Hi, our college club is entering this year's robot contest, and we need one robot: a radio-driven machine that launches paper planes at three targets, the furthest 9.5 m away. The rules cap it at 800 x 800 x 1,200 mm at the start, and 30 kg. The folding group has settled the plane: 275 mm long, 120 across the wings, a keel 16 deep, a blunt nose 20 wide, 4 g. They nest at 4 mm. I want at least 50 planes aboard. Two targets get a stream, a plane every 2 s each; the third gets one picked plane that we lay in by hand. Each must be aimed separately, at least 12° up and 12° down, with a 5° correction inside 3 s, and stay put if the power goes. The hall is damp and paper swells, so one sort of jam mustn't silence everything.

It has to move in any direction on a level floor without turning first, at 0.8 m/s or better, and run 4 minutes flat out on a charge. We already own three-cell packs (11.1 V, 4 Ah, good for 120 A each) and the charger. Allow 2 N to push a plane out. People will bump it and lean on it, so take 50 N from a hand anywhere on the frame, without tipping it. The emergency stop gets slapped: 200 N on that.

We build it ourselves in the college's light-metal workshop. Tube and sheet come in inch sizes, and nobody here can weld thin aluminium. Students do the work, so only material and bought parts cost us anything; aim for 2,000 euros. It'll be mended between matches with hand tools.

The designer's answer:

**1. Three fixed launchers instead of one that turns.** One launcher serving two streams would have to swing across and back between shots that are 1 s apart. Three launchers side by side only need to tilt; the base does the steering. At 235 mm pitch and 158.5 mm width their decks take 629 mm, and the 800 mm limit leaves room for what stands out beside them.

**2. Four wheels, for the sake of tipping.** Omni wheels on the diagonals let the base move any way. With the noses dipped the robot is about 1,040 mm tall, so a 50 N shove at the top gives 52 N m.
- The inner roller rows touch the floor 393 mm from the centre. With three wheels the tipping line lies 196 mm out: 23 kg x 9.81 x 0.196 = 44 N m, and it falls.
- With four it lies 278 mm out: 63 N m, and it stands.

Each 100 mm wheel has a 12 V gear motor rated 1.5 N m, which is 30 N at the rim. At 183 rpm the rim runs 0.96 m/s. That is also the speed along a diagonal, the slowest direction.

A wheel hung on its motor shaft would load the gearbox with 56 N x 65 mm = 3.7 N m. So each wheel also runs on an 8 mm axle in a 608 bearing behind the corner rail. With the hub's outer set screw slackened, the axle draws out from outside; once the hub's four screws are undone too, the wheel drops out.

**3. A frame without welds.** The base is an octagon, 780 mm across its long flats, of 19.05 x 38.1 mm 6063 tube with 1.5 mm walls. Mitred corners are held by riveted 1.52 mm gussets. Most uprights are 19.05 mm square tube on M4 bolts. Sawn tube from a few shared sections also suits the budget better than machined frames.

Each tower is two tubes 12 mm apart. The centre one has no back brace, so it is the worst case fore and aft: 50 N x 475 mm = 23.8 N m over two drilled tubes (925 mm³) is 26 MPa. Sideways, the worst place is the top of the right launcher with its nose dipped: 50 N x 960 mm = 48 N m, and over 1,143 mm³ that is 42 MPa, even without the tie that links all three.

**4. Aim that holds without power.** A servo on the hinge loses at once: 50 N on a deck's tail, 475 mm behind the hinge, is 24 N m, and the servo stalls at 1 N m. Bought actuators with feedback would take a large share of 2,000 euros. Instead, a Tr8 x 2 screw works 220.5 mm behind the hinge.
- The thread climbs at 5.2° and greased brass on steel grips to about 8.8°, so it locks itself.
- The hand on the tail puts 50 x 475 / 220.5 = 108 N on the screw.
- Driving 100 N takes 100 N x 3.5 mm x tan 14° = 0.087 N m; the gear motor gives 0.12.
- At 9 mm/s, 5° takes 2.1 s from level (19 mm) and 2.3 s at the end of travel (21 mm).
- Travel of 60 mm down and 64 up raises the nose 15° and dips it 16°.

Switches end the travel, with solid stops 1 mm beyond.

**5. Rollers that grip the keel.** A sprung catapult must be cocked for each shot, and its speed is set by stretch. Two 58 mm rollers on the keel are set by throttle. At 8,000 rpm they run 24 m/s. Bringing 4 g to that speed over 275 mm takes 4.3 N; two hobby outrunners at 0.08 N m give 5.5 N. Direct drive saves belts and bearings, and money.

Rubber tyres 4 mm thick supply the pinch, so there is no spring. The estimated press runs from 0.6 N on a 0.2 mm keel to 11 N on 0.8 mm, so the gap has to be adjustable. The left and centre motors slide on T-slot bars; one right motor has slots.

Bare, the left and centre pairs would lie within reach of a hand that leans on the deck or lays in a plane, and the right pair's roof and walls alone would leave the rollers' front halves open. So all three pairs have covers. The right one is open only where the plane passes, the other two also below, round the motors.
- *Left and centre:* the cover's top lies between tyres and wings, 0.7 mm above the rubber. The keel runs in a 4 mm slit, 8 mm wide at its mouth. Two screws free the cover when the gap is to be set. From below a finger can still reach the rollers, so nobody reaches under a cover until the stop is pressed and they stand still. That rule is no guard: the space round the motors must still be closed, which isn't in the model yet. The top is only 1.5 mm thick: a 50 N hand on one half bends it 50 x 62³ / (192 x 2,000 x 16.9) = 1.8 mm, so it presses on the tyres and brakes them.
- *Right:* a front wall under the roof leaves a slit 6 mm high for the wings and 4 mm wide for the keel. The motor's screws are reached from below, so the gap is set with the cover on.

**6. Three feeds that jam differently.**
- *Left:* 36 planes, pushed out from the bottom. The finger catches 3 mm of the lowest keel, and the next keel hangs 1 mm above it. The stack's weight drags on the moving plane.
- *Right:* 24 planes on a rising tray, pushed off the top, so drag doesn't grow with the stack. It costs a lift: a small screw raises the stack until the top plane trips a switch, so swollen paper only changes the count of turns.
- *Centre:* one plane in a printed guide, with a guard between hand and crank.

Each has its own drive, all of one design: a servo swings a 65 mm crank through 130°, which moves a pusher 117.8 mm on a miniature rail. The left and centre planes need 115.4 mm to reach the nip. At 2 N the crank needs 0.13 N m against 0.33 rated.

**7. Two packs that never meet.** Wheels, screws and servos peak at 59 A, the rollers at 90 A. Together that is 149 A, above one pack's 120. So one pack feeds motion and logic, the other the rollers. Five circuits each have a 30 A fuse and a relay. The stop button drops all five, and only the start button arms them again.

**8. A stop button that can be hit.** Its 3.04 mm aluminium plate stands on four brass posts, over the front rail and a batten. At the button's hole, 200 N gives 3.3 N m / 42.7 mm³ = 77 MPa.

**Making**
- Tubes and T-slot bars: sawn and drilled. Gussets, feed plates, the left magazine's walls: laser-cut 5052 sheet, folded where needed. The screw units' plates: laser-cut 6061, then bored, reamed and tapped. The right magazine's walls: laser-cut acrylic and plywood.
- Bearing blocks and swivels: milled 6061. Hubs, couplings, roller cores: turned.
- Motor blocks, guides, guards, roller covers, caps: printed PETG, which takes wells and slots at no tooling cost for one robot.
- Floors: 3 mm ABS. Controller case: clear acrylic, so lamps and wires can be seen.
- Bought: motors, servos, wheels, axles, bearings, screws, rails, switches, controllers, fuses, fan.

**Assembly and service**
1. Rivet the octagon. Press in the axles, then slide each wheel drive outward on to its axle.
2. Add cross rails, towers and rear posts.
3. Build the screw units on the bench and bolt them between the posts.
4. Fit braces, tie, floors, boards and controller case.
5. Build each launcher on its deck, lower it on, and fit the hinge and swivel pins.
6. Tie leads to the towers, with slack loops at each hinge, noses down. Tape the LED leads flat over the right rail. Test the stop with the wheels raised.

**Check against the brief**
- Size: 792 x 788 x 950 mm, about 1,040 high with noses dipped; met. The LED leads are taped flat over the right rail, as slack ones would hang out past it and make it 803.
- Mass 30 kg: estimated 23 kg; to be weighed.
- 50 planes: met, 60 stacked and one by hand.
- 9.5 m range: to be tested, with the roller covers on, as their slits leave the wings little room.
- A plane every 2 s: met by working, 0.74 s left; 1.4 s right, where the stack must also rise 4 mm at 6 mm/s.
- Aim: met, 15° up and 16° down, 5° in 2.3 s at worst, held without power. That is tilt only: sideways all three share the base's heading, and the streams run 470 mm apart. The club must still say how far apart the targets stand; if that doesn't suit, the outer launchers must turn sideways too.
- One jam mustn't stop all: three different feeds; damp paper to be tested.
- Any direction at 0.8 m/s: met, 0.96 at the slowest.
- 4 minutes: 4 Ah / 46 A = 5.2 minutes on the roller pack, but only 4.2 if a fifth of the charge is kept back to spare the cells; to be tested.
- 2 N push: met.
- 50 N from a hand: tipping met by working, for 23 kg centred between the wheels, to be tested once it is weighed; tower tubes met, at 42 MPa where 6063-T6 yields at 170; the joints, and the tilt screws' bending when they stand furthest out, to be tested. Not met on top of the left and centre roller covers, which keep the hand off the rollers but bend on to the tyres. Their tops must become 1.52 mm aluminium sheet, which by the same sum bends 0.05 mm.
- 200 N slap: plate met, 77 MPa against 5052-H32's yield of 160; the strip of ABS floor that carries the batten's ends to be tested.
- Mending with hand tools: partly met; screws and bolts come apart, riveted and glued joints must be drilled or cut. So its match kit holds a hand drill, rivet pliers with rivets, and a spare pair of rollers with their tyres glued on.
- 2,000 euros: not costed; material and bought parts must be priced before anything is ordered. Sawn tube, hobby motors and home-made screw units serve it.

**Trade-offs I accept, and one point still open**
- Four bolt ends leave only 7.5 mm above the floor.
- The left and centre feeds have 2.4 mm of stroke to spare.
- The packs have no protection boards; fuses and a voltage cut-off guard them. With fuses on the power board alone, and a cut-off that read whole packs, a chafed pack lead or one flat cell could start a fire. So each pack has a 100 A fuse taped to its end, where the red lead leaves the cells: above the rollers' 90 A peak, below the pack's 120 A. An extension lead runs from its balance plug to the power board, with 1 kilohm in each core at the pack's end, and the controller opens the relays when any cell falls below 3.3 V. The extension stays behind when the pack is charged, as the charger can't balance cells through 1 kilohm. With the relays open, pack 1 still feeds the fan and logic, until the main switch is turned off. Forgotten, that drains its cells too far, so this stays open: the live feed needs a low-voltage cut-off of its own.
- The tilt screws are greased but unsealed.
- Tubes have no crush sleeves, so bolts must be kept to 0.6 N m (M3) and 1.2 N m (M4).

design.py (build123d, millimetres) builds the pieces and their assembly, and ends with product, the parts list, where each made piece names the folder of its shop programs. Its other words: bodies: what moves as one, the first standing still; joins: how the copies of a body hold; joints: a tree, each at 0 in the pose drawn; loops: pins that close a linkage; couples: gears, screws, belts and cables; followers: pushed along until they touch; rolls: how it runs on the floor; cables: drawn only; order: each copy with the way it comes from, and how far; show: about six seconds of the product at work; along: threaded on before the wire is fixed; yearly: how many are made in a year; spec: the ratings, loads, sizes and flows of such a product; drives: what moves each axis; tools: tool points with their payload. Part 1 of 5:

FILE: design.py
import math
from collections import defaultdict, namedtuple
from functools import cache

from build123d import *


# ---- Stock ----
T10, T12, T15, T20, T30, T40, T45 = 9.525, 12.7, 15.875, 19.05, 31.75, 38.1, 44.45  # inch stock for metric sections
WALL = 1.5  # tube wall
SKIN, SHEET, PLATE, SLAB = 0.76, 1.52, 3.04, 6.35  # aluminium gauges
PANEL, COVER, PLY, PCB = 3, 2, 4, 1.6  # plastic panels, thin covers, plywood, circuit boards
CLEAR = {1.6: 1.8, 2.2: 2.4, 2.9: 3.2, 3: 3.4, 4: 4.5}  # clearance drills
HEAD_WAY = {3: 6.5, 4: 7.2}  # holes that pass a screw's head
PITCH = {1.6: 0.35, 3: 0.5, 4: 0.7, 5: 0.8}
PILOT = {2.2: 1.75, 2.9: 2.3}  # for tapping screws
LOCK_NUT = {3: (5.5, 4), 4: (7, 5), 5: (8, 6.2)}  # ISO 10511: across flats, height
LENGTHS = (8, 10, 12, 14, 16, 20, 22, 25, 28, 30, 35, 40, 45, 50, 55, 60, 75, 80)  # of through-bolts
LONGEST_BUTTON = {3: 35, 4: 50}  # longer screws have pan heads
RIVET_D, RIVET_HOLE = 3.2, 3.3
RIVETS = {"Skin rivet": SKIN + WALL, "Rivet": SHEET + WALL, "Long rivet": PLATE + WALL}  # grips
SLIP, PRINT_PLAY = 0.1, 0.3  # glue line; sliding play of printed pieces

# ---- The paper plane that the launchers are laid out for ----
PLANE_L, PLANE_SPAN, PLANE_KEEL = 275, 120, 16  # its nose is blunt, 20 wide, so that a gate holds it back
PLANE_NEST = 4  # from plane to plane in a stack
BITE = PLANE_NEST - 1  # a finger catches one plane only
GUIDE_HALF = PLANE_SPAN / 2 + 2  # the magazines' guides keep each keel over its slot
FLAP, FLAP_DIP = (16, 34, 0.25), 4  # clear leaf, stuck on by its top third: its tip hangs below the wings, and holds a waiting plane back with 0.2 N

# ---- Limit switch ----
SWITCH_HX = -8.6  # lever's hinge along x
SWITCH_HY = 7.6  # lever's hinge above the mounting holes
SWITCH_REACH = 16  # lever's length from its hinge
SWITCH_LIFT = 12.5  # lever's slope at rest
SWITCH_WIDE = 3.6  # lever width
SWITCH_ROLLER = 0  # roller diameter, 0 for a plain lever
SWITCH_RISE = 0  # roller's axis above the lever
SWITCH_L = 19.8  # case length
SWITCH_H = 10.2  # case height
SWITCH_T = 6.4  # case thickness
SWITCH_BELOW = 2.9  # mounting holes above the case's foot
SWITCH_PITCH = 9.5  # between the mounting holes
SWITCH_HOLE = 2.35  # mounting hole
SWITCH_PX = -2.5  # plunger from the middle, along x
SWITCH_PD = 2  # plunger diameter
SWITCH_TX = [-8, 0.8, 8]  # terminals along x
SWITCH_TERM_W = 3.2  # terminal width
SWITCH_TERM_L = 6.4  # terminal length
SWITCH_TERM_T = 0.5  # terminal thickness
SWITCH_EYE = 1.6  # hole in the terminal, 0 for none
SWITCH_TRIP = 8.8  # the lever trips this far from the mounting holes, within 0.8 either way
OVERRUN = 1  # from the end of a travel, where its switch trips, to the solid stop

# ---- Base ----
BASE_HALF, SIDE_HALF = 390, 250  # half across flats; half a long side
RAIL_LOW = 33.5
RAIL_TOP, RAIL_MID = RAIL_LOW + T40, RAIL_LOW + T40 / 2
ROOT2, TAN_MITRE = math.sqrt(2), math.tan(math.radians(22.5))
RAIL_LINE = BASE_HALF - T20 / 2
CORNER_OUT = (BASE_HALF + SIDE_HALF) / ROOT2  # corner rail's outer face from the centre
BEAM_IN = 337  # motor beam's inner face from the centre
BEAM_LINE = BEAM_IN + T20 / 2
GUSSET_LEG, GUSSET_RIVETS = 48, (24, 40)
TIE_RAIL_RIVETS, TIE_BEAM_RIVETS = (8, 26), (40, 54)  # from where the lines of rail and beam cross
TIE_SPOT = BEAM_LINE * ROOT2 - RAIL_LINE
GUARD_T, GUARD_LOW = 4, 50
LED_Z, LED_W, LED_PITCH = 39, 10, 100 / 3
FLOOR_TOP = RAIL_TOP + PANEL
FLOOR_NOSE, FLOOR_HALF, FRONT_FLOOR_EDGE, REAR_FLOOR_EDGE = 142, 245, 116, 128

# ---- Wheel drives ----
WHEEL_D, WHEEL_W, WHEEL_IN = 100, 36, 384
AXLE_Z, AXLE_D, AXLE_L, AXLE_IN = WHEEL_D / 2, 8, 95, 360
AXLE_HEAD, AXLE_WAY = (11, 4), 10  # the head stands clear of the plate, so that pliers draw the axle; hole in the rail
OMNI_ROLLERS, OMNI_ROLLER_D, OMNI_ROLLER_L, OMNI_ROW = 9, 18, 22, 9
HUB_STEPS = ((16, 12), (20, 22), (37, 4))  # sleeve, body, flange: diameter and length
HUB_L, HUB_PCD, HUB_SETS = sum(length for _, length in HUB_STEPS), 30, (5, 26)
DRIVE_D, DRIVE_GEAR, DRIVE_CAN, DRIVE_PCD, DRIVE_BOSS, DRIVE_SHAFT = 42, 41.5, 67, 32, 25, 22  # gear motor
BLOCK_L, BLOCK_BOLT, BLOCK_BOLT_Z = 76, 30, (55, 66)
BLOCK_RELIEF = 17  # in the block and in the rail's inner wall: both hold the outer ring, and clear the inner one
SEAT_TIGHT = 0.015  # bearing seats, N7
B608, B688, B625 = (8, 22, 7, 12.5), (8, 16, 5, 10.6), (5, 16, 5, 8.5)  # bore, outside, width, inner ring

# ---- Towers ----
TOWER_X, TOWER_Y, TOWER_GAP = 235, -103.5, 12
TUBE_X, TOWER_HALF = (TOWER_GAP + T20) / 2, TOWER_GAP / 2 + T20
HINGE_Z, CENTRE_DROP = 650, 95
SCREW_Y, POST_X = 117, 56
FOOT_Z, STUB_TOP, BRACE_FOOT = RAIL_LOW - T15, 110, 100
CROSS_Z = (RAIL_LOW - T15 / 2, RAIL_TOP + T15 / 2)
FRONT_CROSS_Y = TOWER_Y + (T20 + T15) / 2
SPACER_Y = SCREW_Y - (T20 + T40) / 2
REAR_CROSS_Y = SPACER_Y - (T40 + T15) / 2
BACK_STUB_Y = REAR_CROSS_Y + (T15 + T20) / 2
POST_DOWN, BRACE_DOWN = 90, 138  # post's top and brace's head under the hinge
BACK_BRACE_Z, TIE_Z, TIE_HALF, CLIP_Z, CLAMP_Z = 440, 467, 266, 508, 422
CAP_WALL, POST_CAP_H = 2, 24
HEAD_GUSSET = (53, 27, -26, 4)  # half width at top and foot; foot and top from the hinge
HEAD_RIVET_Z, HEAD_SCREW_X = -17, 40
REAR_BEARER_Y, REAR_BEARER_RIVETS = SCREW_Y + (T20 + T15) / 2, (-215, -120, -20, 20, 120, 215)  # under the rear floor's front edge
REAR_BATTEN_Y, REAR_BATTEN_RIVETS = 283, (-150, 0, 150)  # under its middle

# ---- Screw units (heights from the hinge) ----
TILT_DOWN, TILT_UP = 60, 64  # carriage travel: the nose rises 15 degrees and dips 16
LEAD_D, LEAD, LEAD_L, LEAD_FOOT = 8, 2, 230, -231  # Tr8 x 2
NUT_FLANGE, NUT_T, NUT_BARREL, NUT_L, NUT_PCD = 22, 3.5, 10.2, 15, 16  # standard Tr8 flange nut
NUT_PLATE_Z, NUT_PLATE_W, NUT_PLATE_HALF = -125, 32, POST_X - T20 / 2
STRUT_X, STRUT_L = 41, 44
ROD_D, ROD_X, ROD_L, ROD_TOP = 7.938, 24, 280, -87  # 5/16 in bright bar for 8
ROD_HOLE, ROD_LEAD_IN = 8, 0.5
BUSH_FLANGE = 1
BOX_LOW, BOX_HALF, BOX_SCREW_Y = -253, 34, 8
BOX_H = NUT_PLATE_Z - BOX_LOW - BUSH_FLANGE - TILT_UP - OVERRUN  # the lid's bushes are the upper stop
DOWEL, DOWEL_AT, PRESS_4 = (4, 60), (11, 15), 3.969  # two dowels line up the box's three plates; a 4 mm pin is tight in a 5/32 in hole
BOX_W = T45 - 2 * WALL - 0.4
COUPLING_D, COUPLING_L, COUPLING_Z, COUPLING_SETS = 18, 23, -244, (6, 17.5)
BOX_PLATES = (BOX_LOW, COUPLING_Z + COUPLING_L, BOX_LOW + BOX_H - SLAB)
TILT_MOTOR_D, TILT_OFF, TILT_RING, TILT_BOSS, TILT_SHAFT = 37, 7, 31, 12, 21  # 37 mm gear motor
COLLAR_D, COLLAR_L, RING_BOSS = 16, 8, 10.5
STOP_COLLAR_L = 13  # meets the upper nut plate: the lower stop
PIN_Z, SWIVEL_HALF, SWIVEL_W, SWIVEL_H, SWIVEL_PIN = -13, 14, 25.4, 14, 9.5
CHEEK_X, CHEEK_L, CHEEK_T, CHEEK_SLOT, CHEEK_Y = 14.3, 40, 3, 15, SCREW_Y + 5.6
CHEEK_SLOPE = 5  # the greased slot falls to the rear, which spares the screw side load when it stands furthest out
STRIKER_D, STRIKER_L, STRIKER_OFF = ROD_D, 8.5, 1  # an eccentric on one screw, turned until its switch trips at the end of travel
SWITCH_AHEAD = 1.5  # off the post's middle

# ---- Decks (heights from the hinge) ----
DECK_X, DECK_FRONT, DECK_REAR = 74.5, -250, 370
DECK_HALF, DECK_TOP = DECK_X + T10 / 2, T20 / 2
BAR_HALF = DECK_X - T10 / 2 - BUSH_FLANGE - 0.2
LIFT_PLATE_W = 60
NOSE_BOW, NOSE_T, NOSE_CHEEK, END_CAP_L = 34, 8, 40, 36
NIP_Y, SLOT_PITCH, SLOT_DEPTH, SLOT_LIP, SLOT_MOUTH, SLOT_ROOM = -168, 23, 4.9, 1.2, 3.4, 5.8
UPPER_LOW = DECK_TOP + T15
UPPER_TOP, UPPER_REAR, LEFT_FRONT, CENTRE_FRONT = UPPER_LOW + T15, 330, -222, -272
ROLLER_D, ROLLER_GAP, TYRE_H = 58, 0.1, 8  # tyres of 40 Shore A press a keel 0.2 thick with 0.6 N, and one 0.8 thick with 11 N
ROLLER_X = (ROLLER_D + ROLLER_GAP) / 2
CORE_STEPS = ((12, 7), (36, 2), (50, TYRE_H))  # hub, flange, rim: diameter and length
BELL_D, BELL_H, MOTOR_SHAFT, MOTOR_HOLES = 28, 25, 3.17, ((8, 0), (-8, 0), (0, 9.5), (0, -9.5))  # 2212 outrunner
SHAFT_FLAT = (0.35, 4)  # a short flat, whose upper end keeps the roller from lifting off: depth, length
MOUNT_W, MOUNT_D, MOUNT_PITCH, MOUNT_ROOF, TALL_MOUNT, LOW_MOUNT = 37, 38, 28, 5, 33, 12
MOUNT_SCREWS, MOUNT_REACH = {TALL_MOUNT: 35, LOW_MOUNT: 16}, 4  # length of the four corner screws; how far they reach into the slots
HOOD, HOOD_FOOT, KEEL_SLIT = (62, 31), (38, 4), (4, 8)  # roller covers: half width and half depth inside; feet's length and thickness; slit's width, and that of its mouth
KEEL_FRONT, KEEL_REAR, KEEL_RIVETS = -130, 60, (-40, 52)
FEED_Z = UPPER_TOP + PLATE
KEEL_GUIDE, KEEL_WAY, KEEL_CHEEKS = (10, 38), 3, (98, 22)  # centre launcher: width and height; slot; end and foot of the cheeks over the crank

# ---- Feeds ----
CRANK_R, CRANK_SWING, SERVO_X, SERVO_Y = 65, 65, -46, 132
SLOT_Y = SERVO_Y + CRANK_R * math.sin(math.radians(CRANK_SWING))  # pusher's slot, drawn back
FEED_FRONT, FEED_REAR, FEED_RIVETS = 44, 220, (62, 174)
SERVO_L, SERVO_W, SERVO_AX, SERVO_HOLES, HORN_TOP, HORN_PCD = 40.4, 20, 10.1, (49.5, 10), 17, 14  # standard servo
GUIDE_Y, GUIDE_L, GUIDE_SCREWS, SLIDER_TOP, SLIDER_AHEAD = 144, 150, (-70, -30, 30), 10, 12  # 9 mm miniature rail
SLIDER_HOLES, SLIDER_GRIP = (15, 10), 3.6
PUSHER_T, CRANK_PIN = 6, 4
FINGER_L, FINGER_RAMP, FINGER_CLEAR = 10, (7, 4), 4  # its back slopes; it parks this far behind the stack
LONG_FINGER_W, SHORT_FINGER_W = 12, 6  # twice as wide as the keel's slot, left and centre; on the right it runs between the tray's webs

# ---- Left magazine and centre lattice ----
LEFT_POST_X, LEFT_POST_Y, LEFT_TOP, LEFT_FLOOR, KEEL_SLOT = 92, (-72, 212), 253, 103, 6
LEFT_GATE, LEFT_BACK = LEFT_FLOOR + BITE, LEFT_POST_Y[1] + T12 / 2  # only the lowest plane passes under the front wall
FUNNEL = 4  # the slot's edges slope down at 45 degrees, and the rear wall reaches as low
WING_GUIDE, WING_GUIDE_Y = (16, 4, 140, 40), (-20, 190)  # foot's width, rib's width, height, length of the lead-in
CLIP, CLIP_FOOT = (12, 24, 11), 206  # for leads, behind the magazine
LEFT_L = LEFT_POST_Y[1] - LEFT_POST_Y[0] + T12
FINGER_Y = LEFT_BACK + FINGER_CLEAR - SLOT_Y
LONG_FINGER = LEFT_FLOOR + SKIN - PLANE_KEEL + BITE - FEED_Z
BEND_R = 1.6
BEARER_Y = (LEFT_POST_Y[0] + (T12 + T15) / 2, LEFT_POST_Y[1] - (T12 + T15) / 2)
LATTICE_HALF, LATTICE_Z, LATTICE_SLIT, LATTICE_T, LATTICE_POST = 110, (69, 125), (81, 86), 4, (90, -78)
LATTICE_WINDOWS, LATTICE_PITCH = 3, 53
LATTICE_EAR, LATTICE_WAIST = (80, 4, 15), 97  # ears: inner edge, rise, height; half width below them
LATTICE_FACE = LATTICE_POST[1] - T12 / 2 - LATTICE_T
FEED_GUARD_X, FEED_GUARD_Y, FEED_GUARD_H = (30, 46), (22, 88, 140, 218), (20, 14)  # ends of its two humps; their height, and the bridge's
FEED_GUARD_SCREWS, FEED_GUARD_EYE = (51, 211), 50

# ---- Right magazine and head ----
RIGHT_POST_X, RIGHT_POST_Y, RIGHT_TOP, RIGHT_WALL = DECK_HALF + T12 / 2, (-54, 228), 252, (28, 200)
RIGHT_FACE, RIGHT_BACK = RIGHT_POST_Y[0] - T12 / 2, RIGHT_POST_Y[1] + T12 / 2
RIGHT_OUT = RIGHT_POST_X + T12 / 2
RIGHT_FEED = RIGHT_BACK - LEFT_BACK  # its feed stands further back
LIFT_GAP, LIFT_Y, LIFT_TRAVEL, GATE_TOP = 22, RIGHT_FACE - T20 / 2, 100, 223
GATE_BACK, GUIDE_POST_X = RIGHT_FACE + T12 + PLY, (LIFT_GAP + T12) / 2
LIFT_NECK, LIFT_Z, LIFT_BOSS, LIFT_L, LIFT_JOURNAL = 8, 33, 12, 150, 13.5
LIFT_STOP = LIFT_Z + LIFT_BOSS + LIFT_TRAVEL + OVERRUN  # the coupling's foot is the upper stop
THRUST_BOLT, THRUST_T, HOME_X, HOME_LUG = 28, 7, -8, (20, 8)  # block under the lift's bearer, and its lug for the home switch
LIFT_RAIL_Z, LIFT_RAIL_SCREWS, LIFT_PAD = 103, (-30, 10, 70), (25, 6)
TRAY_Y, TRAY_Z, TRAY_L, TRAY_W = -27, 124, 240, PLANE_SPAN
TRAY_WEB, TRAY_BOLTS = (20, 87, 12), (45, 88)  # web's foot, depth at the front and at the tail; heights of its bolts
SHORT_FINGER = RIGHT_TOP - (GATE_TOP - 0.5)
HOME_Y = GATE_BACK + SLIDER_TOP + LIFT_PAD[1]
STACK_TOP = TRAY_Z + SKIN + LIFT_TRAVEL  # the top plane's wings: 1.4 above the tyres, and the next ones 1.7 under the finger
FEELER_X, FEELER_Y, FEELER = 9, KEEL_RIVETS[1] + RIGHT_FEED, (15, 20, 22.5)  # the switch that finds them, and its block
STACK_GUIDE, STACK_GUIDE_Y = (34, 8, 104), 172  # length, length of its land, height
DOOR_TOP, DOOR_AXIS, DOOR_GAP = GATE_TOP - 1.5, RIGHT_OUT - 20, 0.5  # the back is a door that takes a stack of 24, and backs every plane
DOOR_HINGES, DOOR_CATCH, DOOR_PULL, DOOR_SWING = (80, 150), 124, (64, 16), 167.5  # heights; finger hole's place and diameter; open, it meets the chute
HINGE_L, HINGE_W, HINGE_T, HINGE_KNUCKLE, HINGE_PIN = 25, 33, 2.5, 6, 2  # acrylic hinge
MAGNET = (6, 3)
HEAD_Z, HEAD_FRONT, HEAD_NIP, HEAD_TOP, HEAD_FLOOR, PEDESTAL, NIP_SET = 170, -140, -136, 236, 4, 11.4, 2
HEAD_HALF, ARM_REAR, HEAD_BOW, BAND_T, BAND_H = RIGHT_OUT + T10, -8, 62, 6, 24
HEAD_STRUT = ((-22, HEAD_Z + T12 / 2), (18, RIGHT_TOP - T20 / 2))
ENCODER_D, ENCODER_Z, ENCODER_EAR = 25, HEAD_Z - SHEET - 20, 18
BEAM_COUPLING, BEAM_GRIP = (12, 18), 6  # diameter and length; each shaft's length in it
BEAM_SETS = (BEAM_GRIP / 2, BEAM_COUPLING[1] - BEAM_GRIP / 2)
HEAD_PORT = (-52, -93, 15)  # cable hole
HOOD_POST = (ROLLER_X + ROLLER_D / 2 + 9.5, HEAD_NIP - 19)  # where the roof's screws hold the right roller cover
CREST_Y, CREST_POST, CREST_H = 32, (14, 18, 31), 26
FLARE, FLARE_Y, BRACKET_T = 30, 138, 4
BRACKET = ((0, 233), (0, 262), (17, 266), (19, 274), (54, 279), (52, 243), (118, 191), (125, 195), (132, 193), (130, 178), (75, 175), (71, 189), (45, 212))  # along the flare, height
WING = ((41, 277), (144, 298), (142, 230), (131, 181), (56, 232), (56, 254), (41, 254))
WING_BOLTS, WING_TIP = ((47, 261), (47, 271), (127, 189)), (139, 292)

# ---- Electrics ----
CASE_HALF, CASE_Y, CASE_Z, CASE_ARM_FRONT = 93, (-281, -141), (285, 413), -320
FAN_S, FAN_T, FAN_FLANGE, FAN_HOLES, FAN_BORE = 120, 25, 4, 105, 114  # 120 mm case fan
POWER_AT, POWER_SIZE, POWER_HOLES, STRIP_W = (-122, -195), (180, 110), (148, 96), 32
POWER_PROPS = [(-36, y) for y in (-44, 0, 44)]
CIRCUIT_Y, OUTLET_X = (-38, -19, 0, 19, 38), -3  # five 30 A circuits side by side
BOARD_SIZE, BOARD_HOLES, BOARD_LIFT = (100, 80), (90, 70), 12
CONTROL_AT, DRIVER_AT = (162, 212), ((-168, 199), (-58, 199), (52, 199), (62, 300))
SOCKETS = {  # middles of the plugs and terminals on each board
    "Power board": {"pack 1": (71, 24), "pack 2": (71, -19), "cells 1": (71, 6.5), "cells 2": (71, -1.5), "stop": (-22, -50), "logic": (-50, 31), "link": (-50, 40), "fan": (-50, 6), "converter": (-47, 19),
                    **{f"{side} rollers": (OUTLET_X, y) for side, y in zip(("left", "centre", "right"), CIRCUIT_Y)},
                    **{f"driver {k + 1}": (OUTLET_X, CIRCUIT_Y[4 - k // 2] + (4.5 if k % 2 else -4.5)) for k in range(4)}},
    "Driver board": {"supply": (42, 0), "motor 1": (42, 19), "motor 2": (42, -19), "encoder 1": (-43, 22.5), "bus": (-43, 7.5), "limits": (-43, -7.5), "encoder 2": (-43, -22.5)},
    "Control board": {"left servo": (-28, 31), "centre servo": (-14, 31), "right servo": (0, 31), "lamps": (14, 31), "encoder": (29, 31), "left case": (-28, -31), "right case": (-12, -31),
                      "logic": (4, -31), "receiver": (22, -31), "link": (-22, -6.5), "converter": (41, 20), **{f"bus {k + 1}": (-40, 13 * k - 19.5) for k in range(4)}},
}
CONVERTER_AT, CONVERTER = (-64, 300), (74, 96, 30)
STOP_AT, STOP_BACK, STOP_PLATE, STOP_POSTS, STOP_LIFT = (13, -342), 15, (50, 96), (38, 77), 25
BATTEN_Y, BATTEN_RIVETS = STOP_AT[1] + STOP_POSTS[1] / 2, (-156, -60, 60, 156)  # under the stop button
STUDS = {BOARD_LIFT: 6, 20: 6, STOP_LIFT: 8}  # standoffs, and the length of their studs
SPARE_POSTS = ((-146, -322), (-147, -267), (-90, -270), (-54, -336))
TUB_AT, TUB, TUB_R, TUB_WALL = (141, -197), (198, 142, 52), 26, 1.2
TUB_TAPER, TUB_PORT = 3, (-8, 30, 25)  # hole in the left wall that passes an XT90 plug: y, height, diameter
LID_BOLTS, ESC, ESC_X, ESC_Y = (116, 104), (24, 45, 9), (-62, 0, 62), (-8, 40)
PACK, PACK_Y, SADDLE_X = (138, 44, 25), 27.3, 30  # 3S lithium polymer pack
PACK_FUSE = (12, 42, 11)  # lies across the pack's end, below the saddle's edge
RADIO, RADIO_Y, RADIO_Z, STRAP_T, STRAP_H = (76, 72, 56), 68, 375, 2.5, 13

UP, DOWN, RIGHT, LEFT, REAR, FRONT = (0, 0, 1), (0, 0, -1), (1, 0, 0), (-1, 0, 0), (0, 1, 0), (0, -1, 0)
SIDES = (-1, 1)
STANDING = (Align.CENTER, Align.CENTER, Align.MIN)
HANGING = (Align.CENTER, Align.CENTER, Align.MAX)


def brace_length(a, b, section=T15):
    return round(math.dist(a, b) + section, 1)


def brace_ends(hinge_z):
    return (TOWER_Y, BRACE_FOOT), (SCREW_Y, hinge_z - BRACE_DOWN)


BACK_BRACE = ((BACK_STUB_Y, BRACE_FOOT), (TOWER_Y, BACK_BRACE_Z))

# Sawn tubes: width, height, length on the centre line, mitre
Tube = namedtuple("Tube", "w h length mitre", defaults=(0,))
TUBES = {
    "End rail": Tube(T20, T40, 2 * SIDE_HALF - T20 * TAN_MITRE, 22.5),
    "Side rail": Tube(T20, T40, 2 * SIDE_HALF - T20 * TAN_MITRE, 22.5),
    "Corner rail": Tube(T20, T40, (BASE_HALF - SIDE_HALF) * ROOT2 - T20 * TAN_MITRE, 22.5),
    "Motor beam": Tube(T20, T40, 2 * ((BASE_HALF - T20) * ROOT2 - BEAM_LINE), -45),
    "Front cross rail": Tube(T15, T15, 2 * BASE_HALF),
    "Rear cross rail": Tube(T15, T15, 2 * BASE_HALF),
    "Floor bearer": Tube(T15, T15, 2 * (TOWER_X + TOWER_HALF)),
    "Floor batten": Tube(T15, T15, 2 * round(BEAM_IN * ROOT2 + BATTEN_Y - 1), 45),
    "Rear bearer": Tube(T15, T15, 2 * (TOWER_X + POST_X) + T20),
    "Rear batten": Tube(T15, T15, 2 * round(BEAM_IN * ROOT2 - REAR_BATTEN_Y - 1), -45),
    "Tower tube": Tube(T20, T20, HINGE_Z - T12 / 2 - FOOT_Z),
    "Centre tower tube": Tube(T20, T20, HINGE_Z - CENTRE_DROP - T12 / 2 - FOOT_Z),
    "Stub": Tube(T20, T20, STUB_TOP - FOOT_Z),
    "Post spacer": Tube(T20, T40, STUB_TOP - FOOT_Z),
    "Rear post": Tube(T20, T20, HINGE_Z - POST_DOWN - FOOT_Z),
    "Centre rear post": Tube(T20, T20, HINGE_Z - CENTRE_DROP - POST_DOWN - FOOT_Z),
    "Brace": Tube(T15, T15, brace_length(*brace_ends(HINGE_Z))),
    "Receiver brace": Tube(T15, T15, brace_length(*brace_ends(HINGE_Z))),
    "Centre brace": Tube(T15, T15, brace_length(*brace_ends(HINGE_Z - CENTRE_DROP))),
    "Back brace": Tube(T15, T15, brace_length(*BACK_BRACE)),
    "Cross tie": Tube(T10, T20, 2 * TIE_HALF),
    "Case arm": Tube(T10, T15, TOWER_Y + T20 / 2 - CASE_ARM_FRONT),
    "Nut strut": Tube(T10, T15, STRUT_L),
    "Deck rail": Tube(T10, T20, DECK_REAR - DECK_FRONT),
    "Left upper rail": Tube(T10, T15, LEFT_POST_Y[1] + 30 - LEFT_FRONT),
    "Centre upper rail": Tube(T10, T15, UPPER_REAR - CENTRE_FRONT),
    "Bearer": Tube(T15, T15, 2 * LEFT_POST_X + T12),
    "Centre bearer": Tube(T15, T15, 2 * DECK_HALF),
    "Left post": Tube(T12, T12, LEFT_TOP - DECK_TOP),
    "Lattice post": Tube(T12, T12, LATTICE_Z[1] - DECK_TOP - 3),
    "Lift bearer": Tube(T20, T15, 2 * HEAD_HALF),
    "Right bearer": Tube(T15, T15, 2 * RIGHT_OUT),
    "Right front post": Tube(T12, T12, RIGHT_TOP - DECK_TOP),
    "Right rear post": Tube(T12, T12, RIGHT_TOP - DECK_TOP),
    "Guide post": Tube(T12, T12, GATE_TOP - DECK_TOP),
    "Stringer": Tube(T10, T12, RIGHT_BACK - RIGHT_FACE),
    "Top rail": Tube(T10, T20, RIGHT_BACK - RIGHT_FACE),
    "Head arm": Tube(T10, T12, ARM_REAR - HEAD_FRONT),
    "Head strut": Tube(T12, T12, brace_length(*HEAD_STRUT, T12)),
}


# ---- Layout: every copy's place, its fasteners and the holes that these need ----
# Set screws, and screws that go into metal without a lock nut, take medium threadlocker.
# Bolts through tubes are tightened to 0.6 N m (M3, 1 kN) and 1.2 N m (M4, 1.5 kN); the widest 1.5 mm wall dents at 2 kN, the others at 2.3 to 3.
# A head or nut that bears on plastic is only snug, 0.1 N m over a lock nut's own drag; screws in ABS or acrylic are locked with varnish, not threadlocker.
Bore = namedtuple("Bore", "at way d depth tap ream")  # in the piece's own frame; tap: length of thread, 0 for none
PLACES, HOLES, BODIES, WHERE = defaultdict(list), defaultdict(list), defaultdict(list), {}
JOINS, JOINTS, LOOPS, COUPLES, FOLLOWERS, DRIVES, TOOLS = [], [], [], [], [], [], []


def frame(origin, x=RIGHT, z=UP):
    return Location(Plane(origin, x_dir=x, z_dir=z))


def facing(origin, z):
    """A frame with its z along a direction, for round things."""
    return frame(origin, UP if abs(Vector(z).normalized().Z) < 0.5 else RIGHT, z)


def turned(place, way):
    return (place * Pos(Vector(way))).position - place.position


def listed(vector):
    return [round(v, 4) + 0.0 for v in vector]


def upright(piece, x, y, foot, back=REAR):
    return frame((x, y, foot + TUBES[piece].length / 2), UP, back)


def lengthwise(piece, x, front, z):
    return frame((x, front + TUBES[piece].length / 2, z), REAR)


def slanted(x, a, b):
    return frame((x, (a[0] + b[0]) / 2, (a[1] + b[1]) / 2), (0, b[0] - a[0], b[1] - a[1]), RIGHT)


def grid(dx, dy, x=0, y=0):
    return [(x + i * dx / 2, y + j * dy / 2) for i in SIDES for j in SIDES]


class Bench:
    """A place where copies are put together, in order; all points and directions are in its frame."""

    def __init__(self, place=Location(), body="frame", steps=None, onward=()):
        self.place, self.body, self.steps, self.onward = place, body, [] if steps is None else steps, onward

    def at(self, place=Location(), body=None):
        return Bench(self.place * place, body or self.body, self.steps)

    def via(self, *onward):
        """The same bench, for what reaches the start of its straight way in from one side."""
        return Bench(self.place, self.body, self.steps, onward)

    def aside(self, place=Location(), body=None):
        return Bench(self.place * place, body or self.body)

    def point(self, *at):
        return listed((self.place * Pos(*at)).position)

    def way(self, way):
        return listed(turned(self.place, way))

    def add(self, piece, place=Location(), body=None):
        PLACES[piece].append(self.place * place)
        copy = f"{piece}-{len(PLACES[piece])}"
        WHERE[copy] = self.place * place
        BODIES[body or self.body].append(copy)
        return copy

    def step(self, copies, way=UP, travel=60):
        moves = {"path": [self.way(Vector(way) * travel), *map(self.way, self.onward)]} if self.onward else {"from": self.way(way), "travel": travel}
        self.steps.append({"put": list(copies), **moves})
        return copies

    def put(self, piece, place=Location(), way=UP, travel=60, body=None):
        return self.step([self.add(piece, place, body)], way, travel)[0]

    def put_all(self, piece, places, way=UP, travel=60):
        return self.step([self.add(piece, place) for place in places], way, travel)

    def fit(self, group, way=UP, travel=100):
        name = "with " + group.first()
        name += " " + str(len(group.steps))
        self.steps.append({"group": name, "steps": group.steps})
        self.step(["@" + name], way, travel)

    def first(self):
        step = self.steps[0]
        return step["group"] if "group" in step else step["put"][0]

    def hole(self, copies, at, way, d, depth, tap=0, ream=False):
        for copy in copies:
            own = WHERE[copy].inverse() * self.place
            bore = Bore((own * Pos(Vector(at))).position, turned(own, way), d, depth, tap, ream)
            known = HOLES[copy.rpartition("-")[0]]
            if not any((b.at - bore.at).length < 0.01 and b.way.dot(bore.way) > 0.99 and b.d >= d and b.depth >= depth for b in known):
                known.append(bore)

    def heads(self, piece, points, way, travel):
        back = -Vector(way)
        return self.put_all(piece, [facing(at, back) for at in points], back, travel)

    def rivets(self, piece, points, way, stack):
        for at in points:
            self.hole(stack, at, way, RIVET_HOLE, RIVETS[piece] + 0.5)
        for rivet in self.heads(piece, points, way, 12):  # its blind end is upset behind the stack
            join("stake", rivet, *stack)

    def bolts(self, d, points, way, grip, stack, nut_via=()):
        """Screws through the stack, with lock nuts: the shortest that stands two pitches out of the nylon ring."""
        length = next(n for n in LENGTHS if n >= grip + LOCK_NUT[d][1] + 2 * PITCH[d])
        for at in points:
            self.hole(stack, at, way, CLEAR[d], grip)
        self.heads(f"{'Screw' if length <= LONGEST_BUTTON[d] else 'Pan screw'} M{d}x{length}", points, way, length + 2)
        self.via(*nut_via).put_all(f"Lock nut M{d}", [facing(Vector(at) + Vector(way) * grip, way) for at in points], way, length - grip + 1)

    def screws(self, d, length, points, way, grip, stack, into=(), through=0, kind="Screw"):
        """Screws into tapped holes, which are blind unless the thickness to go through is given."""
        thread = through or length - grip + 2 * PITCH[d]
        for at in points:
            self.hole(stack, at, way, CLEAR[d], grip)
            self.hole(into, Vector(at) + Vector(way) * grip, way, d, through or thread + 3 * PITCH[d], thread)
        self.heads(f"{kind} M{d}x{length}", points, way, length + 2)

    def sunk_screws(self, d, length, points, way, across, grip, stack, kind="Screw"):
        """Screws that pass right through the near wall of the stack's first copy, a tube, and bear on its far wall."""
        way = Vector(way)
        for at in points:
            self.hole(stack[:1], at, way, HEAD_WAY[d], WALL + 0.5)
        self.via(-way * across).screws(d, length, [Vector(at) + way * (across - WALL) for at in points], way, grip, stack, kind=kind)

    def tapping(self, d, length, points, way, grip, stack, into, depth=None):
        for at in points:
            self.hole(stack, at, way, CLEAR[d], grip)
            self.hole(into, Vector(at) + Vector(way) * grip, way, PILOT[d], depth or length - grip + 1)
        self.heads(f"Tapping screw {d}x{length}", points, way, length + 2)

    def set_screw(self, d, length, centre, out, seat, outside, into):
        """A set screw whose tip bears on a shaft, seat from its centre."""
        out = Vector(out)
        self.hole([into], Vector(centre) + out * outside, -out, d, outside, outside)
        self.heads(f"Set screw M{d}x{length}", [Vector(centre) + out * (seat + length)], -out, outside + 2)

    def standoffs(self, length, points, way, stack=(), grip=0, nut=None):
        """Male-female standoffs, their studs pointing along the way."""
        for at in points:
            self.hole(stack, at, way, CLEAR[3], grip)
        posts = self.heads(f"Standoff M3x{length}", points, way, 10)
        if nut:
            self.put_all(nut, [facing(Vector(at) + Vector(way) * grip, way) for at in points], way, 8)
        return posts

    def joint(self, name, kind, on, at, axis, **more):
        JOINTS.append({"name": name, "type": kind, "on": on, "moves": more.pop("moves", name), "at": self.point(*at), "axis": self.way(axis), **more})


def join(kind, copy, *others):
    JOINS.extend([copy, other, kind] for other in others)


def corner_rivets():
    """From the octagon's outer corner; one leg runs along -y, the other along the corner rail."""
    return [Vector(-T20 / 2, -s) for s in GUSSET_RIVETS], [Vector(-T20 / 2 - s, s - T20 / 2) / ROOT2 for s in GUSSET_RIVETS]


def tie_rivets():
    """From where the lines of a side rail (along y) and a motor beam cross."""
    return [Vector(0, s) for s in TIE_RAIL_RIVETS], [Vector(-s, s) / ROOT2 for s in TIE_BEAM_RIVETS]


def octant(k):
    """The base's eight mirror sectors, seen from the rails' mid height; the odd ones are turned over."""
    return Pos(0, 0, RAIL_MID) * Rot(0, 0, 90 * (k // 2)) * Rot(180 * (k % 2), 0, 0)


def lay_octagon(b):
    across = lambda line: frame((line, 0, RAIL_MID), FRONT)
    longs, corners = [], []
    for k in range(4):
        place = Rot(0, 0, 90 * k) * across(RAIL_LINE)
        longs.append(b.put("End rail" if k % 2 else "Side rail", place * Rot(0, 180 * (k == 2), 0)))
    for k in range(4):
        corners.append(b.put("Corner rail", Rot(0, 0, 45 + 90 * k) * across(CORNER_OUT - T20 / 2)))
    for k in range(8):
        sector = b.at(octant(k) * Pos(BASE_HALF, SIDE_HALF, 0))
        for s in SIDES:
            gusset = sector.put("Corner gusset", Pos(0, 0, s * (T40 + SHEET) / 2 - SHEET / 2), (0, 0, s), 20)
            for spots, rail in zip(corner_rivets(), (longs[k // 2], corners[(k // 2 - k % 2) % 4])):
                sector.rivets("Rivet", [(p.X, p.Y, s * (T40 / 2 + SHEET)) for p in spots], (0, 0, -s), [gusset, rail])
    return longs, corners


def lay_wheel_drive(b, k, corner_rail):
    """In a frame whose z runs outward along the axle, and whose x points down."""
    name = f"wheel {k + 1}"
    b = b.at(Rot(0, 0, 45 + 90 * k) * frame((0, 0, AXLE_Z), DOWN, RIGHT))
    unit, beam_out, hub_in = b.aside(), BEAM_IN + T20, WHEEL_IN - HUB_L
    beam = unit.put("Motor beam", frame((AXLE_Z - RAIL_MID, 0, BEAM_LINE), FRONT, LEFT))
    unit.hole([beam], (0, 0, BEAM_IN), UP, DRIVE_BOSS, WALL + 0.5)
    unit.hole([beam], (0, 0, beam_out), DOWN, HUB_STEPS[0][0] + 1, WALL + 0.5)
    unit.hole([beam], (AXLE_Z - RAIL_LOW, 0, hub_in + HUB_SETS[0]), LEFT, 5, WALL + 0.5)  # way to the set screw
    motor = unit.step([unit.add("Wheel motor", Pos(0, 0, BEAM_IN)), unit.add("Wheel motor shaft", Pos(0, 0, BEAM_IN), name)], DOWN, 30)
    unit.sunk_screws(4, 8, [(x, y, beam_out) for x, y in grid(DRIVE_PCD / ROOT2, DRIVE_PCD / ROOT2)], DOWN, T20, WALL, [beam], "Cap screw")
    wheel = unit.aside(body=name)
    mid = WHEEL_IN + WHEEL_W / 2
    rows = [Pos(0, 0, mid + s * OMNI_ROW) * Rot(0, 0, 90 + 90 * s) for s in SIDES]
    wheel.step([wheel.add("Omni wheel", Pos(0, 0, mid)), *(wheel.add("Omni wheel rollers", row) for row in rows)])
    hub = wheel.put("Wheel hub", Pos(0, 0, hub_in), DOWN, 20)
    wheel.screws(4, 12, [(x, y, WHEEL_IN - HUB_STEPS[2][1]) for x, y in grid(HUB_PCD / ROOT2, HUB_PCD / ROOT2)], UP, HUB_STEPS[2][1], [hub])
    unit.fit(wheel, UP, 30)
    unit.at(body=name).set_screw(4, 5, (0, 0, hub_in + HUB_SETS[0]), RIGHT, AXLE_D / 2 - 1, HUB_STEPS[0][0] / 2, hub)
    block, rail_in = b.aside(), CORNER_OUT - T20
    housing = block.put("Bearing block", frame((0, 0, rail_in), FRONT))
    rings = block.step([block.add("Bearing 608", Pos(0, 0, rail_in - B608[2])), block.add("Bearing 608 inner", Pos(0, 0, rail_in - B608[2]), name)], UP, 12)
    join("press", rings[0], housing)
    b.fit(block, LEFT, 60)
    plate = b.put("Axle plate", frame((0, 0, CORNER_OUT), FRONT), UP, 10)
    b.screws(3, 30, [(AXLE_Z - z, s * BLOCK_BOLT, CORNER_OUT + SHEET) for s in SIDES for z in BLOCK_BOLT_Z], DOWN, SHEET + T20, [plate, corner_rail], [housing], T10)
    b.hole([corner_rail], (0, 0, CORNER_OUT), DOWN, AXLE_WAY, T20)
    b.hole([corner_rail], (0, 0, rail_in), UP, BLOCK_RELIEF, WALL + 0.5)
    axle = b.put("Axle", Pos(0, 0, AXLE_IN), UP, AXLE_L + 10, name)  # while the bay is empty, and a sleeve backs the inner ring
    b.via(Vector(LEFT) * 120).fit(unit, DOWN, WHEEL_IN + WHEEL_W - AXLE_IN + 5)  # lowered inside the frame, then slid outward on to the axle
    b.at(body=name).set_screw(4, 6, (0, 0, hub_in + HUB_SETS[1]), LEFT, AXLE_D / 2, HUB_STEPS[1][0] / 2, hub)
    join("press", rings[1], axle)  # h6 in the ring's bore is a push fit
    b.joint(name, "hinge", "frame", (0, 0, mid), UP)
    DRIVES.append({"joint": name, "by": motor, "rated": 1.5, "peak": 3.2, "speed": 1100})
    return beam


def lay_beam_gussets(b, longs, beams):
    """At the ends of the robot the floor plates take the place of the upper gussets."""
    for k in range(8):
        sector = b.at(octant(k) * Pos(RAIL_LINE, TIE_SPOT, 0))
        for s in SIDES:
            if k // 2 % 2 and sector.way((0, 0, s))[2] > 0:
                continue
            gusset = sector.put("Beam gusset", Pos(0, 0, s * (T40 + SHEET) / 2 - SHEET / 2), (0, 0, s), 20)
            for spots, tube in zip(tie_rivets(), (longs[k // 2], beams[(k // 2 - k % 2) % 4])):
                sector.rivets("Rivet", [(p.X, p.Y, s * (T40 / 2 + SHEET)) for p in spots], (0, 0, -s), [gusset, tube])


def lay_cross_rails(b, longs):
    pairs = []
    for piece, y in (("Front cross rail", FRONT_CROSS_Y), ("Rear cross rail", REAR_CROSS_Y)):
        pair = [b.put(piece, Pos(0, y, z), way) for z, way in zip(CROSS_Z, (DOWN, UP))]
        for x, rail in ((RAIL_LINE, longs[0]), (-RAIL_LINE, longs[2])):
            b.bolts(4, [(x, y, RAIL_TOP + T15)], DOWN, T40 + 2 * T15, [*pair, rail])
        pairs.append(pair)
    return pairs


def stand_on(b, rails, pieces, x, face, way, dress=None):
    """Uprights that stand side by side against a pair of cross rails, bolted through both."""
    unit = b.aside() if dress else b
    copies = [unit.put(piece, upright(piece, x, y, FOOT_Z, *back), UP, 110) for piece, y, *back in pieces]
    if dress:
        dress(unit, copies[-1])
        b.fit(unit, UP, 110)
    grip = T15 + sum(TUBES[piece].h for piece, *_ in pieces)
    for rail, z in zip(rails, CROSS_Z):
        b.bolts(4, [(x, face, z)], way, grip, [*copies, rail])
    return copies


def switch_frame(s):
    """On a rear post's inner face, from the screw's axis at the hinge's height: the right one ends the way up, the left one the way down."""
    z = BOX_LOW + SLAB / 2 + s * ((TILT_UP if s > 0 else TILT_DOWN) + SWITCH_TRIP + STRIKER_D / 2)
    return frame((s * NUT_PLATE_HALF, SWITCH_AHEAD, z), REAR, (-s, 0, 0))


def lay_limit_switch(b, name, seat, *striker, tripped=False):
    """On a tube's wall, or on a printed block. The lever's whole swing brings it level."""
    hinge, in_tube = Pos(SWITCH_HX, SWITCH_HY), seat.rpartition("-")[0] in TUBES
    pressed = round(SWITCH_LIFT - math.degrees(math.asin((SWITCH_TRIP - SWITCH_HY - 0.15) / SWITCH_REACH)), 2) if tripped else 0
    lever = b.step([b.add("Switch case"), b.add("Switch terminals"), b.add("Switch lever", hinge * Rot(0, 0, -pressed) * hinge.inverse(), name)], UP, 15)[-1]
    b.tapping(2.2, 9.5 if in_tube else 13, [(k * SWITCH_PITCH / 2, 0, SWITCH_T) for k in SIDES], DOWN, SWITCH_T, [], [seat], in_tube and WALL + 0.5)
    b.joint(name, "hinge", b.body, (SWITCH_HX, SWITCH_HY, SWITCH_T / 2), DOWN, range=[-pressed, SWITCH_LIFT - pressed])
    FOLLOWERS.append({"joint": name, "between": [lever, *striker], "toward": -1})


Tower = namedtuple("Tower", "tubes stubs spacers posts bar")


def lay_tower(b, name, rails, hinge_z):
    kind = "Centre {}" if hinge_z < HINGE_Z else "{}"
    tube, post = (kind.format(piece).capitalize() for piece in ("tower tube", "rear post"))
    face = TOWER_Y - T20 / 2
    tubes = [stand_on(b, rails[0], [(tube, TOWER_Y)], s * TUBE_X, face, REAR)[0] for s in SIDES]
    stubs = [stand_on(b, rails[0], [("Stub", TOWER_Y)], s * POST_X, face, REAR)[0] for s in SIDES]
    top = b.at(Pos(0, TOWER_Y, hinge_z))
    bar = top.put("Hinge bar")
    for s in SIDES:
        skin = s * (T20 / 2 + SHEET)
        gusset = top.put("Head gusset", frame((0, s * T20 / 2, 0), (-s, 0, 0), (0, s, 0)), (0, s, 0), 20)
        for side, one in zip(SIDES, tubes):
            top.rivets("Rivet", [(side * TUBE_X, skin, HEAD_RIVET_Z)], (0, -s, 0), [gusset, one])
            top.hole([bar], (side * HEAD_SCREW_X, -T20 / 2, 0), REAR, 3, T20, T20)
        top.screws(3, 8, [(side * HEAD_SCREW_X, skin, 0) for side in SIDES], (0, -s, 0), SHEET, [gusset])
    if hinge_z < HINGE_Z:
        sleeve_bolt(b, tubes, TOWER_Y, CLAMP_Z)
    else:
        clip = b.put("Tower clip", frame((0, face, CLIP_Z), RIGHT, FRONT), FRONT, 30)
        b.bolts(4, [(TOWER_HALF, TOWER_Y, CLIP_Z)], LEFT, 2 * TOWER_HALF, [*tubes, clip])
        stub, = stand_on(b, rails[1], [("Stub", BACK_STUB_Y)], TUBE_X, REAR_CROSS_Y - T15 / 2, REAR)
        brace = b.put("Back brace", slanted(TOWER_HALF + T15 / 2, *BACK_BRACE), RIGHT, 30)
        b.bolts(4, [(TOWER_HALF + T15, *BACK_BRACE[0])], LEFT, T20 + T15, [stub, brace])
        sleeve_bolt(b, [*tubes, brace], *BACK_BRACE[1], right=T15)
    pairs = []
    for s, end in zip(SIDES, ("low", "high")):
        def dress(unit, copy):
            lay_limit_switch(unit.at(Pos(0, SCREW_Y, hinge_z) * switch_frame(s)), f"{name} {end} switch", copy)
        back = (0, s, 0)  # the left post is turned half round, so that both have their ways for screw heads in the outer wall
        pairs.append(stand_on(b, rails[1], [("Post spacer", SPACER_Y), (post, SCREW_Y, back)], s * POST_X, REAR_CROSS_Y - T15 / 2, REAR, dress))
    spacers, posts = zip(*pairs)
    return Tower(tubes, stubs, spacers, posts, bar)


def sleeve_bolt(b, stack, y, z, left=0, right=0):
    b.put("Tower sleeve", facing((-TOWER_GAP / 2, y, z), RIGHT), FRONT if y < TOWER_Y else REAR, 30)
    b.bolts(4, [(TOWER_HALF + right, y, z)], LEFT, 2 * TOWER_HALF + left + right, stack)


def bushed_plate(b, piece, z, travel=30):
    one = b.aside()
    plate = one.put(piece, Pos(0, 0, z))
    for s in SIDES:
        one.hole([plate], (s * ROD_X, 0, z + SLAB), DOWN, 10, SLAB, ream=True)
        join("press", one.put("Rod bush", Pos(s * ROD_X, 0, z + SLAB), UP, 10), plate)
    b.fit(one, UP, travel)
    return plate


def lay_carriage(b, screw):
    plates = [bushed_plate(b, "Motor plate", BOX_PLATES[0])]
    b.hole(plates, (0, 0, BOX_LOW), UP, TILT_BOSS, SLAB, ream=True)
    motor = b.step([b.add("Tilt motor", Pos(0, 0, BOX_LOW)), b.add("Tilt motor shaft", Pos(0, 0, BOX_LOW), screw)], DOWN, 30)
    b.screws(3, 10, [(x, y, BOX_LOW + SLAB) for x, y in tilt_motor_holes()], DOWN, SLAB, plates)
    shaft = b.at(body=screw)
    coupling = shaft.put("Screw coupling", frame((0, 0, COUPLING_Z + COUPLING_L), RIGHT, DOWN), UP, 20)
    shaft.set_screw(4, 6, (0, 0, COUPLING_Z + COUPLING_SETS[0]), FRONT, 2.5, COUPLING_D / 2, coupling)
    middle = b.aside(Pos(0, 0, BOX_PLATES[1]))
    plates.append(middle.put("Bearing plate"))
    rings = middle.step([middle.add("Bearing 688"), middle.add("Bearing 688 inner", body=screw)], DOWN, 10)
    lead = middle.put("Tilt screw", Pos(0, 0, LEAD_FOOT - BOX_PLATES[1]), UP, 30, screw)  # on the bench, where a sleeve backs the inner ring
    b.fit(middle, UP, 30)
    shaft.set_screw(4, 5, (0, 0, COUPLING_Z + COUPLING_SETS[1]), FRONT, LEAD_D / 2, COUPLING_D / 2, coupling)
    plates.append(bushed_plate(b, "Box lid", BOX_PLATES[2], LEAD_L))
    for s in SIDES:
        for plate, z, d in zip(plates, BOX_PLATES, (PRESS_4, DOWEL[0], DOWEL[0])):
            b.hole([plate], (s * DOWEL_AT[0], DOWEL_AT[1], z + SLAB), DOWN, d, SLAB, ream=True)
        join("press", b.put("Box dowel", Pos(s * DOWEL_AT[0], DOWEL_AT[1], BOX_LOW + (BOX_H - DOWEL[1]) / 2), UP, BOX_H + 2), plates[0])
    for s in SIDES:
        side = b.put("Box side", frame((s * (BOX_HALF + WALL), 0, BOX_LOW + BOX_H / 2), UP, (-s, 0, 0)), (s, 0, 0), 20)
        for plate, z in zip(plates, BOX_PLATES):
            spots = [Vector(s * (BOX_HALF + WALL), y, z + SLAB / 2) for y in (-BOX_SCREW_Y, BOX_SCREW_Y)]
            if z == BOX_LOW:
                spot = spots.pop()
                striker = b.put("Striker", frame(spot - Vector(0, STRIKER_OFF), REAR, (s, 0, 0)), (s, 0, 0), 10)
                b.screws(3, 16, [spot + Vector(s * STRIKER_L, 0)], (-s, 0, 0), STRIKER_L + WALL, [striker, side], [plate])
                next(one for one in FOLLOWERS if len(one["between"]) == 1)["between"].append(striker)
            b.screws(3, 8, spots, (-s, 0, 0), WALL, [side], [plate])
    join("press", rings[0], plates[1])
    join("press", rings[1], lead)  # the ring only slides on to the thread's crests, and rests on the coupling
    return motor, lead


def tilt_motor_holes():
    return grid(TILT_RING * math.cos(math.radians(30)), TILT_RING / 2, 0, -TILT_OFF)

def lay_screw_unit(b, side, posts):
    """In a frame on the screw's axis at the hinge's height."""
    carriage, screw, swivel = (f"{side} {part}" for part in ("carriage", "screw", "swivel"))
    unit = b.aside()
    motor, lead = lay_carriage(unit.at(body=carriage), screw)
    block, levels = unit.aside(), (NUT_PLATE_Z, NUT_PLATE_Z + SLAB + T15)
    plates = [block.put("Nut plate", Pos(0, 0, levels[0]))]
    nut = block.put("Tilt nut", frame((0, 0, levels[0] + SLAB), RIGHT, DOWN), UP, 20)
    block.screws(3, 8, [(0, s * NUT_PCD / 2, levels[0] + SLAB + NUT_T) for s in SIDES], DOWN, NUT_T, [], plates, SLAB)
    unit.fit(block, UP, 140)
    struts = unit.put_all("Nut strut", [frame((s * STRUT_X, -6, levels[0] + SLAB + T15 / 2), REAR) for s in SIDES])
    plates.append(unit.put("Nut plate", Pos(0, 0, levels[1]), UP, 120))
    for s in SIDES:  # the rods line the plates up before these are bolted
        unit.put("Guide rod", Pos(s * ROD_X, 0, ROD_TOP - ROD_L), UP, ROD_L + 10)
        for plate, z in zip(plates, levels):
            unit.hole([plate], (s * ROD_X, 0, z + SLAB), DOWN, ROD_HOLE, SLAB, ream=True)
            unit.set_screw(3, 12, (s * ROD_X, 0, z + SLAB / 2), REAR, ROD_D / 2, NUT_PLATE_W / 2, plate)
    for s, strut in zip(SIDES, struts):
        unit.bolts(3, [(s * STRUT_X, -10, levels[1] + SLAB)], DOWN, 2 * SLAB + T15, [*plates, strut])
    seat, shaft = PIN_Z - SWIVEL_PIN, unit.at(body=screw)
    collar = shaft.put("Stop collar", frame((0, 0, seat), RIGHT, DOWN), UP, 40)
    shaft.set_screw(4, 4, (0, 0, seat - STOP_COLLAR_L / 2), FRONT, LEAD_D / 2, COLLAR_D / 2, collar)
    head = unit.aside(Pos(0, 0, seat), swivel)
    swivel_block = head.put("Swivel block")
    for s in SIDES:
        head.hole([swivel_block], (s * SWIVEL_HALF, 0, SWIVEL_PIN), (-s, 0, 0), 4, SWIVEL_HALF - 3, SWIVEL_HALF - 3)
    rings = head.step([head.add("Bearing 688"), head.add("Bearing 688 inner", body=screw)], DOWN, 10)
    unit.fit(head, UP, 30)
    join("press", rings[0], swivel_block)
    join("press", rings[1], lead)  # the ring only slides on to the thread's crests, and rests on the collar
    top = seat + SWIVEL_H + 0.3 + COLLAR_L
    collar = shaft.put("Collar", frame((0, 0, top), RIGHT, DOWN), UP, 20)
    shaft.set_screw(4, 4, (0, 0, top - 4.5), FRONT, LEAD_D / 2, COLLAR_D / 2, collar)
    b.fit(unit, REAR, 80)
    for s, post in zip(SIDES, posts):
        for plate, z in zip(plates, levels):
            b.hole([plate], (s * NUT_PLATE_HALF, 0, z + SLAB / 2), (-s, 0, 0), 3, 13.5, 12)
            b.sunk_screws(3, 12, [(s * (POST_X + T20 / 2), 0, z + SLAB / 2)], (-s, 0, 0), T20, WALL, [post])
        join("glue", b.put("Post cap", frame((s * POST_X, 0, CAP_WALL - POST_DOWN), (s, 0, 0), DOWN), UP, 30), post)
    b.joint(carriage, "slide", "frame", (0, 0, BOX_LOW), UP, range=[-TILT_DOWN, TILT_UP])
    b.joint(screw, "hinge", carriage, (0, 0, BOX_LOW), UP)
    COUPLES.append({"follows": screw, "drive": carriage, "ratio": 360 / LEAD, "between": [lead, nut], "unit": True})
    DRIVES.append({"joint": carriage, "by": motor, "rated": 100, "peak": 250, "speed": 9})


def lay_braces(b, stubs, posts, hinge_z, pieces):
    braces, ends = [], brace_ends(hinge_z)
    for s, stub, post, piece in zip(SIDES, stubs, posts, pieces):
        out = POST_X + T20 / 2 + T15
        braces.append(b.put(piece, slanted(s * (out - T15 / 2), *ends), (s, 0, 0), 20))
        for (y, z), upright_copy in zip(ends, (stub, post)):
            b.bolts(4, [(s * out, y, z)], (-s, 0, 0), T15 + T20, [braces[-1], upright_copy])
    return braces


def lay_deck_frame(b):
    rails = []
    for s in SIDES:
        rails.append(b.put("Deck rail", lengthwise("Deck rail", s * DECK_X, DECK_FRONT, 0)))
        b.hole(rails[-1:], (s * (DECK_HALF - T10), TOWER_Y, 0), (s, 0, 0), 8, T10, ream=True)
        join("press", b.put("Hinge bush", facing((s * (DECK_HALF - T10), TOWER_Y, 0), (-s, 0, 0)), (-s, 0, 0), 15), rails[-1])  # bushes are sold oversize for a reamed hole, and drawn at its size
    plate = b.put("Lift plate", Pos(0, CHEEK_Y, DECK_TOP))
    for s, rail in zip(SIDES, rails):
        b.rivets("Long rivet", [(s * DECK_X, CHEEK_Y + k * 20, DECK_TOP + PLATE) for k in SIDES], DOWN, [plate, rail])
        cheek = b.put("Right slotted cheek" if s > 0 else "Left slotted cheek", frame((s * CHEEK_X, CHEEK_Y, DECK_TOP), (0, s, 0), DOWN), DOWN, 20)
        b.bolts(3, [(s * (CHEEK_X + 12), CHEEK_Y + k * 13, DECK_TOP + PLATE) for k in SIDES], DOWN, PLATE + CHEEK_T, [plate, cheek])
        join("glue", b.put("Rail cap", frame((s * DECK_X, DECK_REAR + CAP_WALL, 0), RIGHT, FRONT), REAR, 40), rail)
    return rails


def lay_outrunner(b, name, out, bell="Outrunner bell"):
    motor = b.step([b.add("Outrunner stator"), b.add(bell, frame((0, 0, 0), out), name)], UP, 40)
    b.joint(name, "hinge", b.body, (0, 0, 0), UP)
    DRIVES.append({"joint": name, "by": motor, "rated": 0.08, "peak": 0.15, "speed": 48000})


def lay_roller(b, name, tyre, out):
    roller = b.aside(Pos(0, 0, BELL_H), name)
    core = roller.put("Roller core", frame((0, 0, 0), out))
    join("glue", roller.put(tyre, Pos(0, 0, CORE_STEPS[0][1] + CORE_STEPS[1][1]), UP, 15), core)
    b.fit(roller, UP, 20)
    for way, sunk in ((out, SHAFT_FLAT[0]), (turned(Rot(0, 0, 90), out), 0)):
        b.at(body=name).set_screw(3, 4, (0, 0, BELL_H + CORE_STEPS[0][1] / 2), way, MOTOR_SHAFT / 2 - sunk, CORE_STEPS[0][0] / 2, core)


def lay_feed(b, side, pusher_piece, way):
    """In a frame on the feed plate's working face. Servo, crank and pusher lie behind the magazines and the centre's guard."""
    crank, pusher, unit = f"{side} crank", f"{side} pusher", b.aside()
    plate = unit.put("Feed plate", Pos(0, 0, -PLATE))
    unit.step([unit.add("Guide rail", Pos(0, GUIDE_Y, 0)), unit.add("Guide slider", Pos(0, SLOT_Y + SLIDER_AHEAD, 0), pusher)], UP, 20)
    unit.screws(3, 6, [(0, GUIDE_Y + y, 3) for y in GUIDE_SCREWS], DOWN, 3, [], [plate], PLATE, "Cap screw")
    slide = unit.at(Pos(0, SLOT_Y, SLIDER_TOP), pusher)
    block = slide.put(pusher_piece, Location(), UP, 20)
    slide.screws(3, 6, [(x, y, SLIDER_GRIP) for x, y in grid(*SLIDER_HOLES, 0, SLIDER_AHEAD)], DOWN, SLIDER_GRIP, [block])
    servo = unit.at(frame((SERVO_X, SERVO_Y, 0), REAR))
    arm = servo.at(Rot(0, 0, CRANK_SWING - 90), crank)
    parts = servo.step([servo.add("Servo"), arm.add("Servo horn")], UP, 40)
    servo.screws(3, 6, [(x, y, 2.5) for x, y in servo_holes()], DOWN, 2.5, [], [plate], PLATE)
    lever = arm.aside(Pos(0, 0, HORN_TOP))
    link = lever.put("Feed crank")
    lever.hole([link], (CRANK_R, 0, 0), UP, PRESS_4, PLATE, ream=True)
    join("press", lever.put("Crank pin", Pos(CRANK_R, 0, PLATE - 8), DOWN, 10), link)
    arm.fit(lever, UP, 20)
    arm.screws(3, 6, [(s * HORN_PCD / 2, 0, HORN_TOP + PLATE) for s in SIDES], DOWN, PLATE, [link])
    b.fit(unit, way, 80)
    servo.joint(crank, "hinge", b.body, (0, 0, 0), DOWN, range=[0, 2 * CRANK_SWING])
    slide.joint(pusher, "slide", b.body, (0, SLIDER_AHEAD, 0), FRONT, range=[0, round(2 * (SLOT_Y - SERVO_Y) + 0.3)])
    LOOPS.append({"between": [pusher, crank], "type": "slot", "at": arm.point(CRANK_R, 0, HORN_TOP - 3), "axis": b.way(UP), "along": b.way(RIGHT)})
    DRIVES.append({"joint": crank, "by": parts, "rated": 0.33, "peak": 1, "speed": 350})
    return plate


def servo_holes():
    return grid(*SERVO_HOLES, SERVO_AX - SERVO_L / 2)
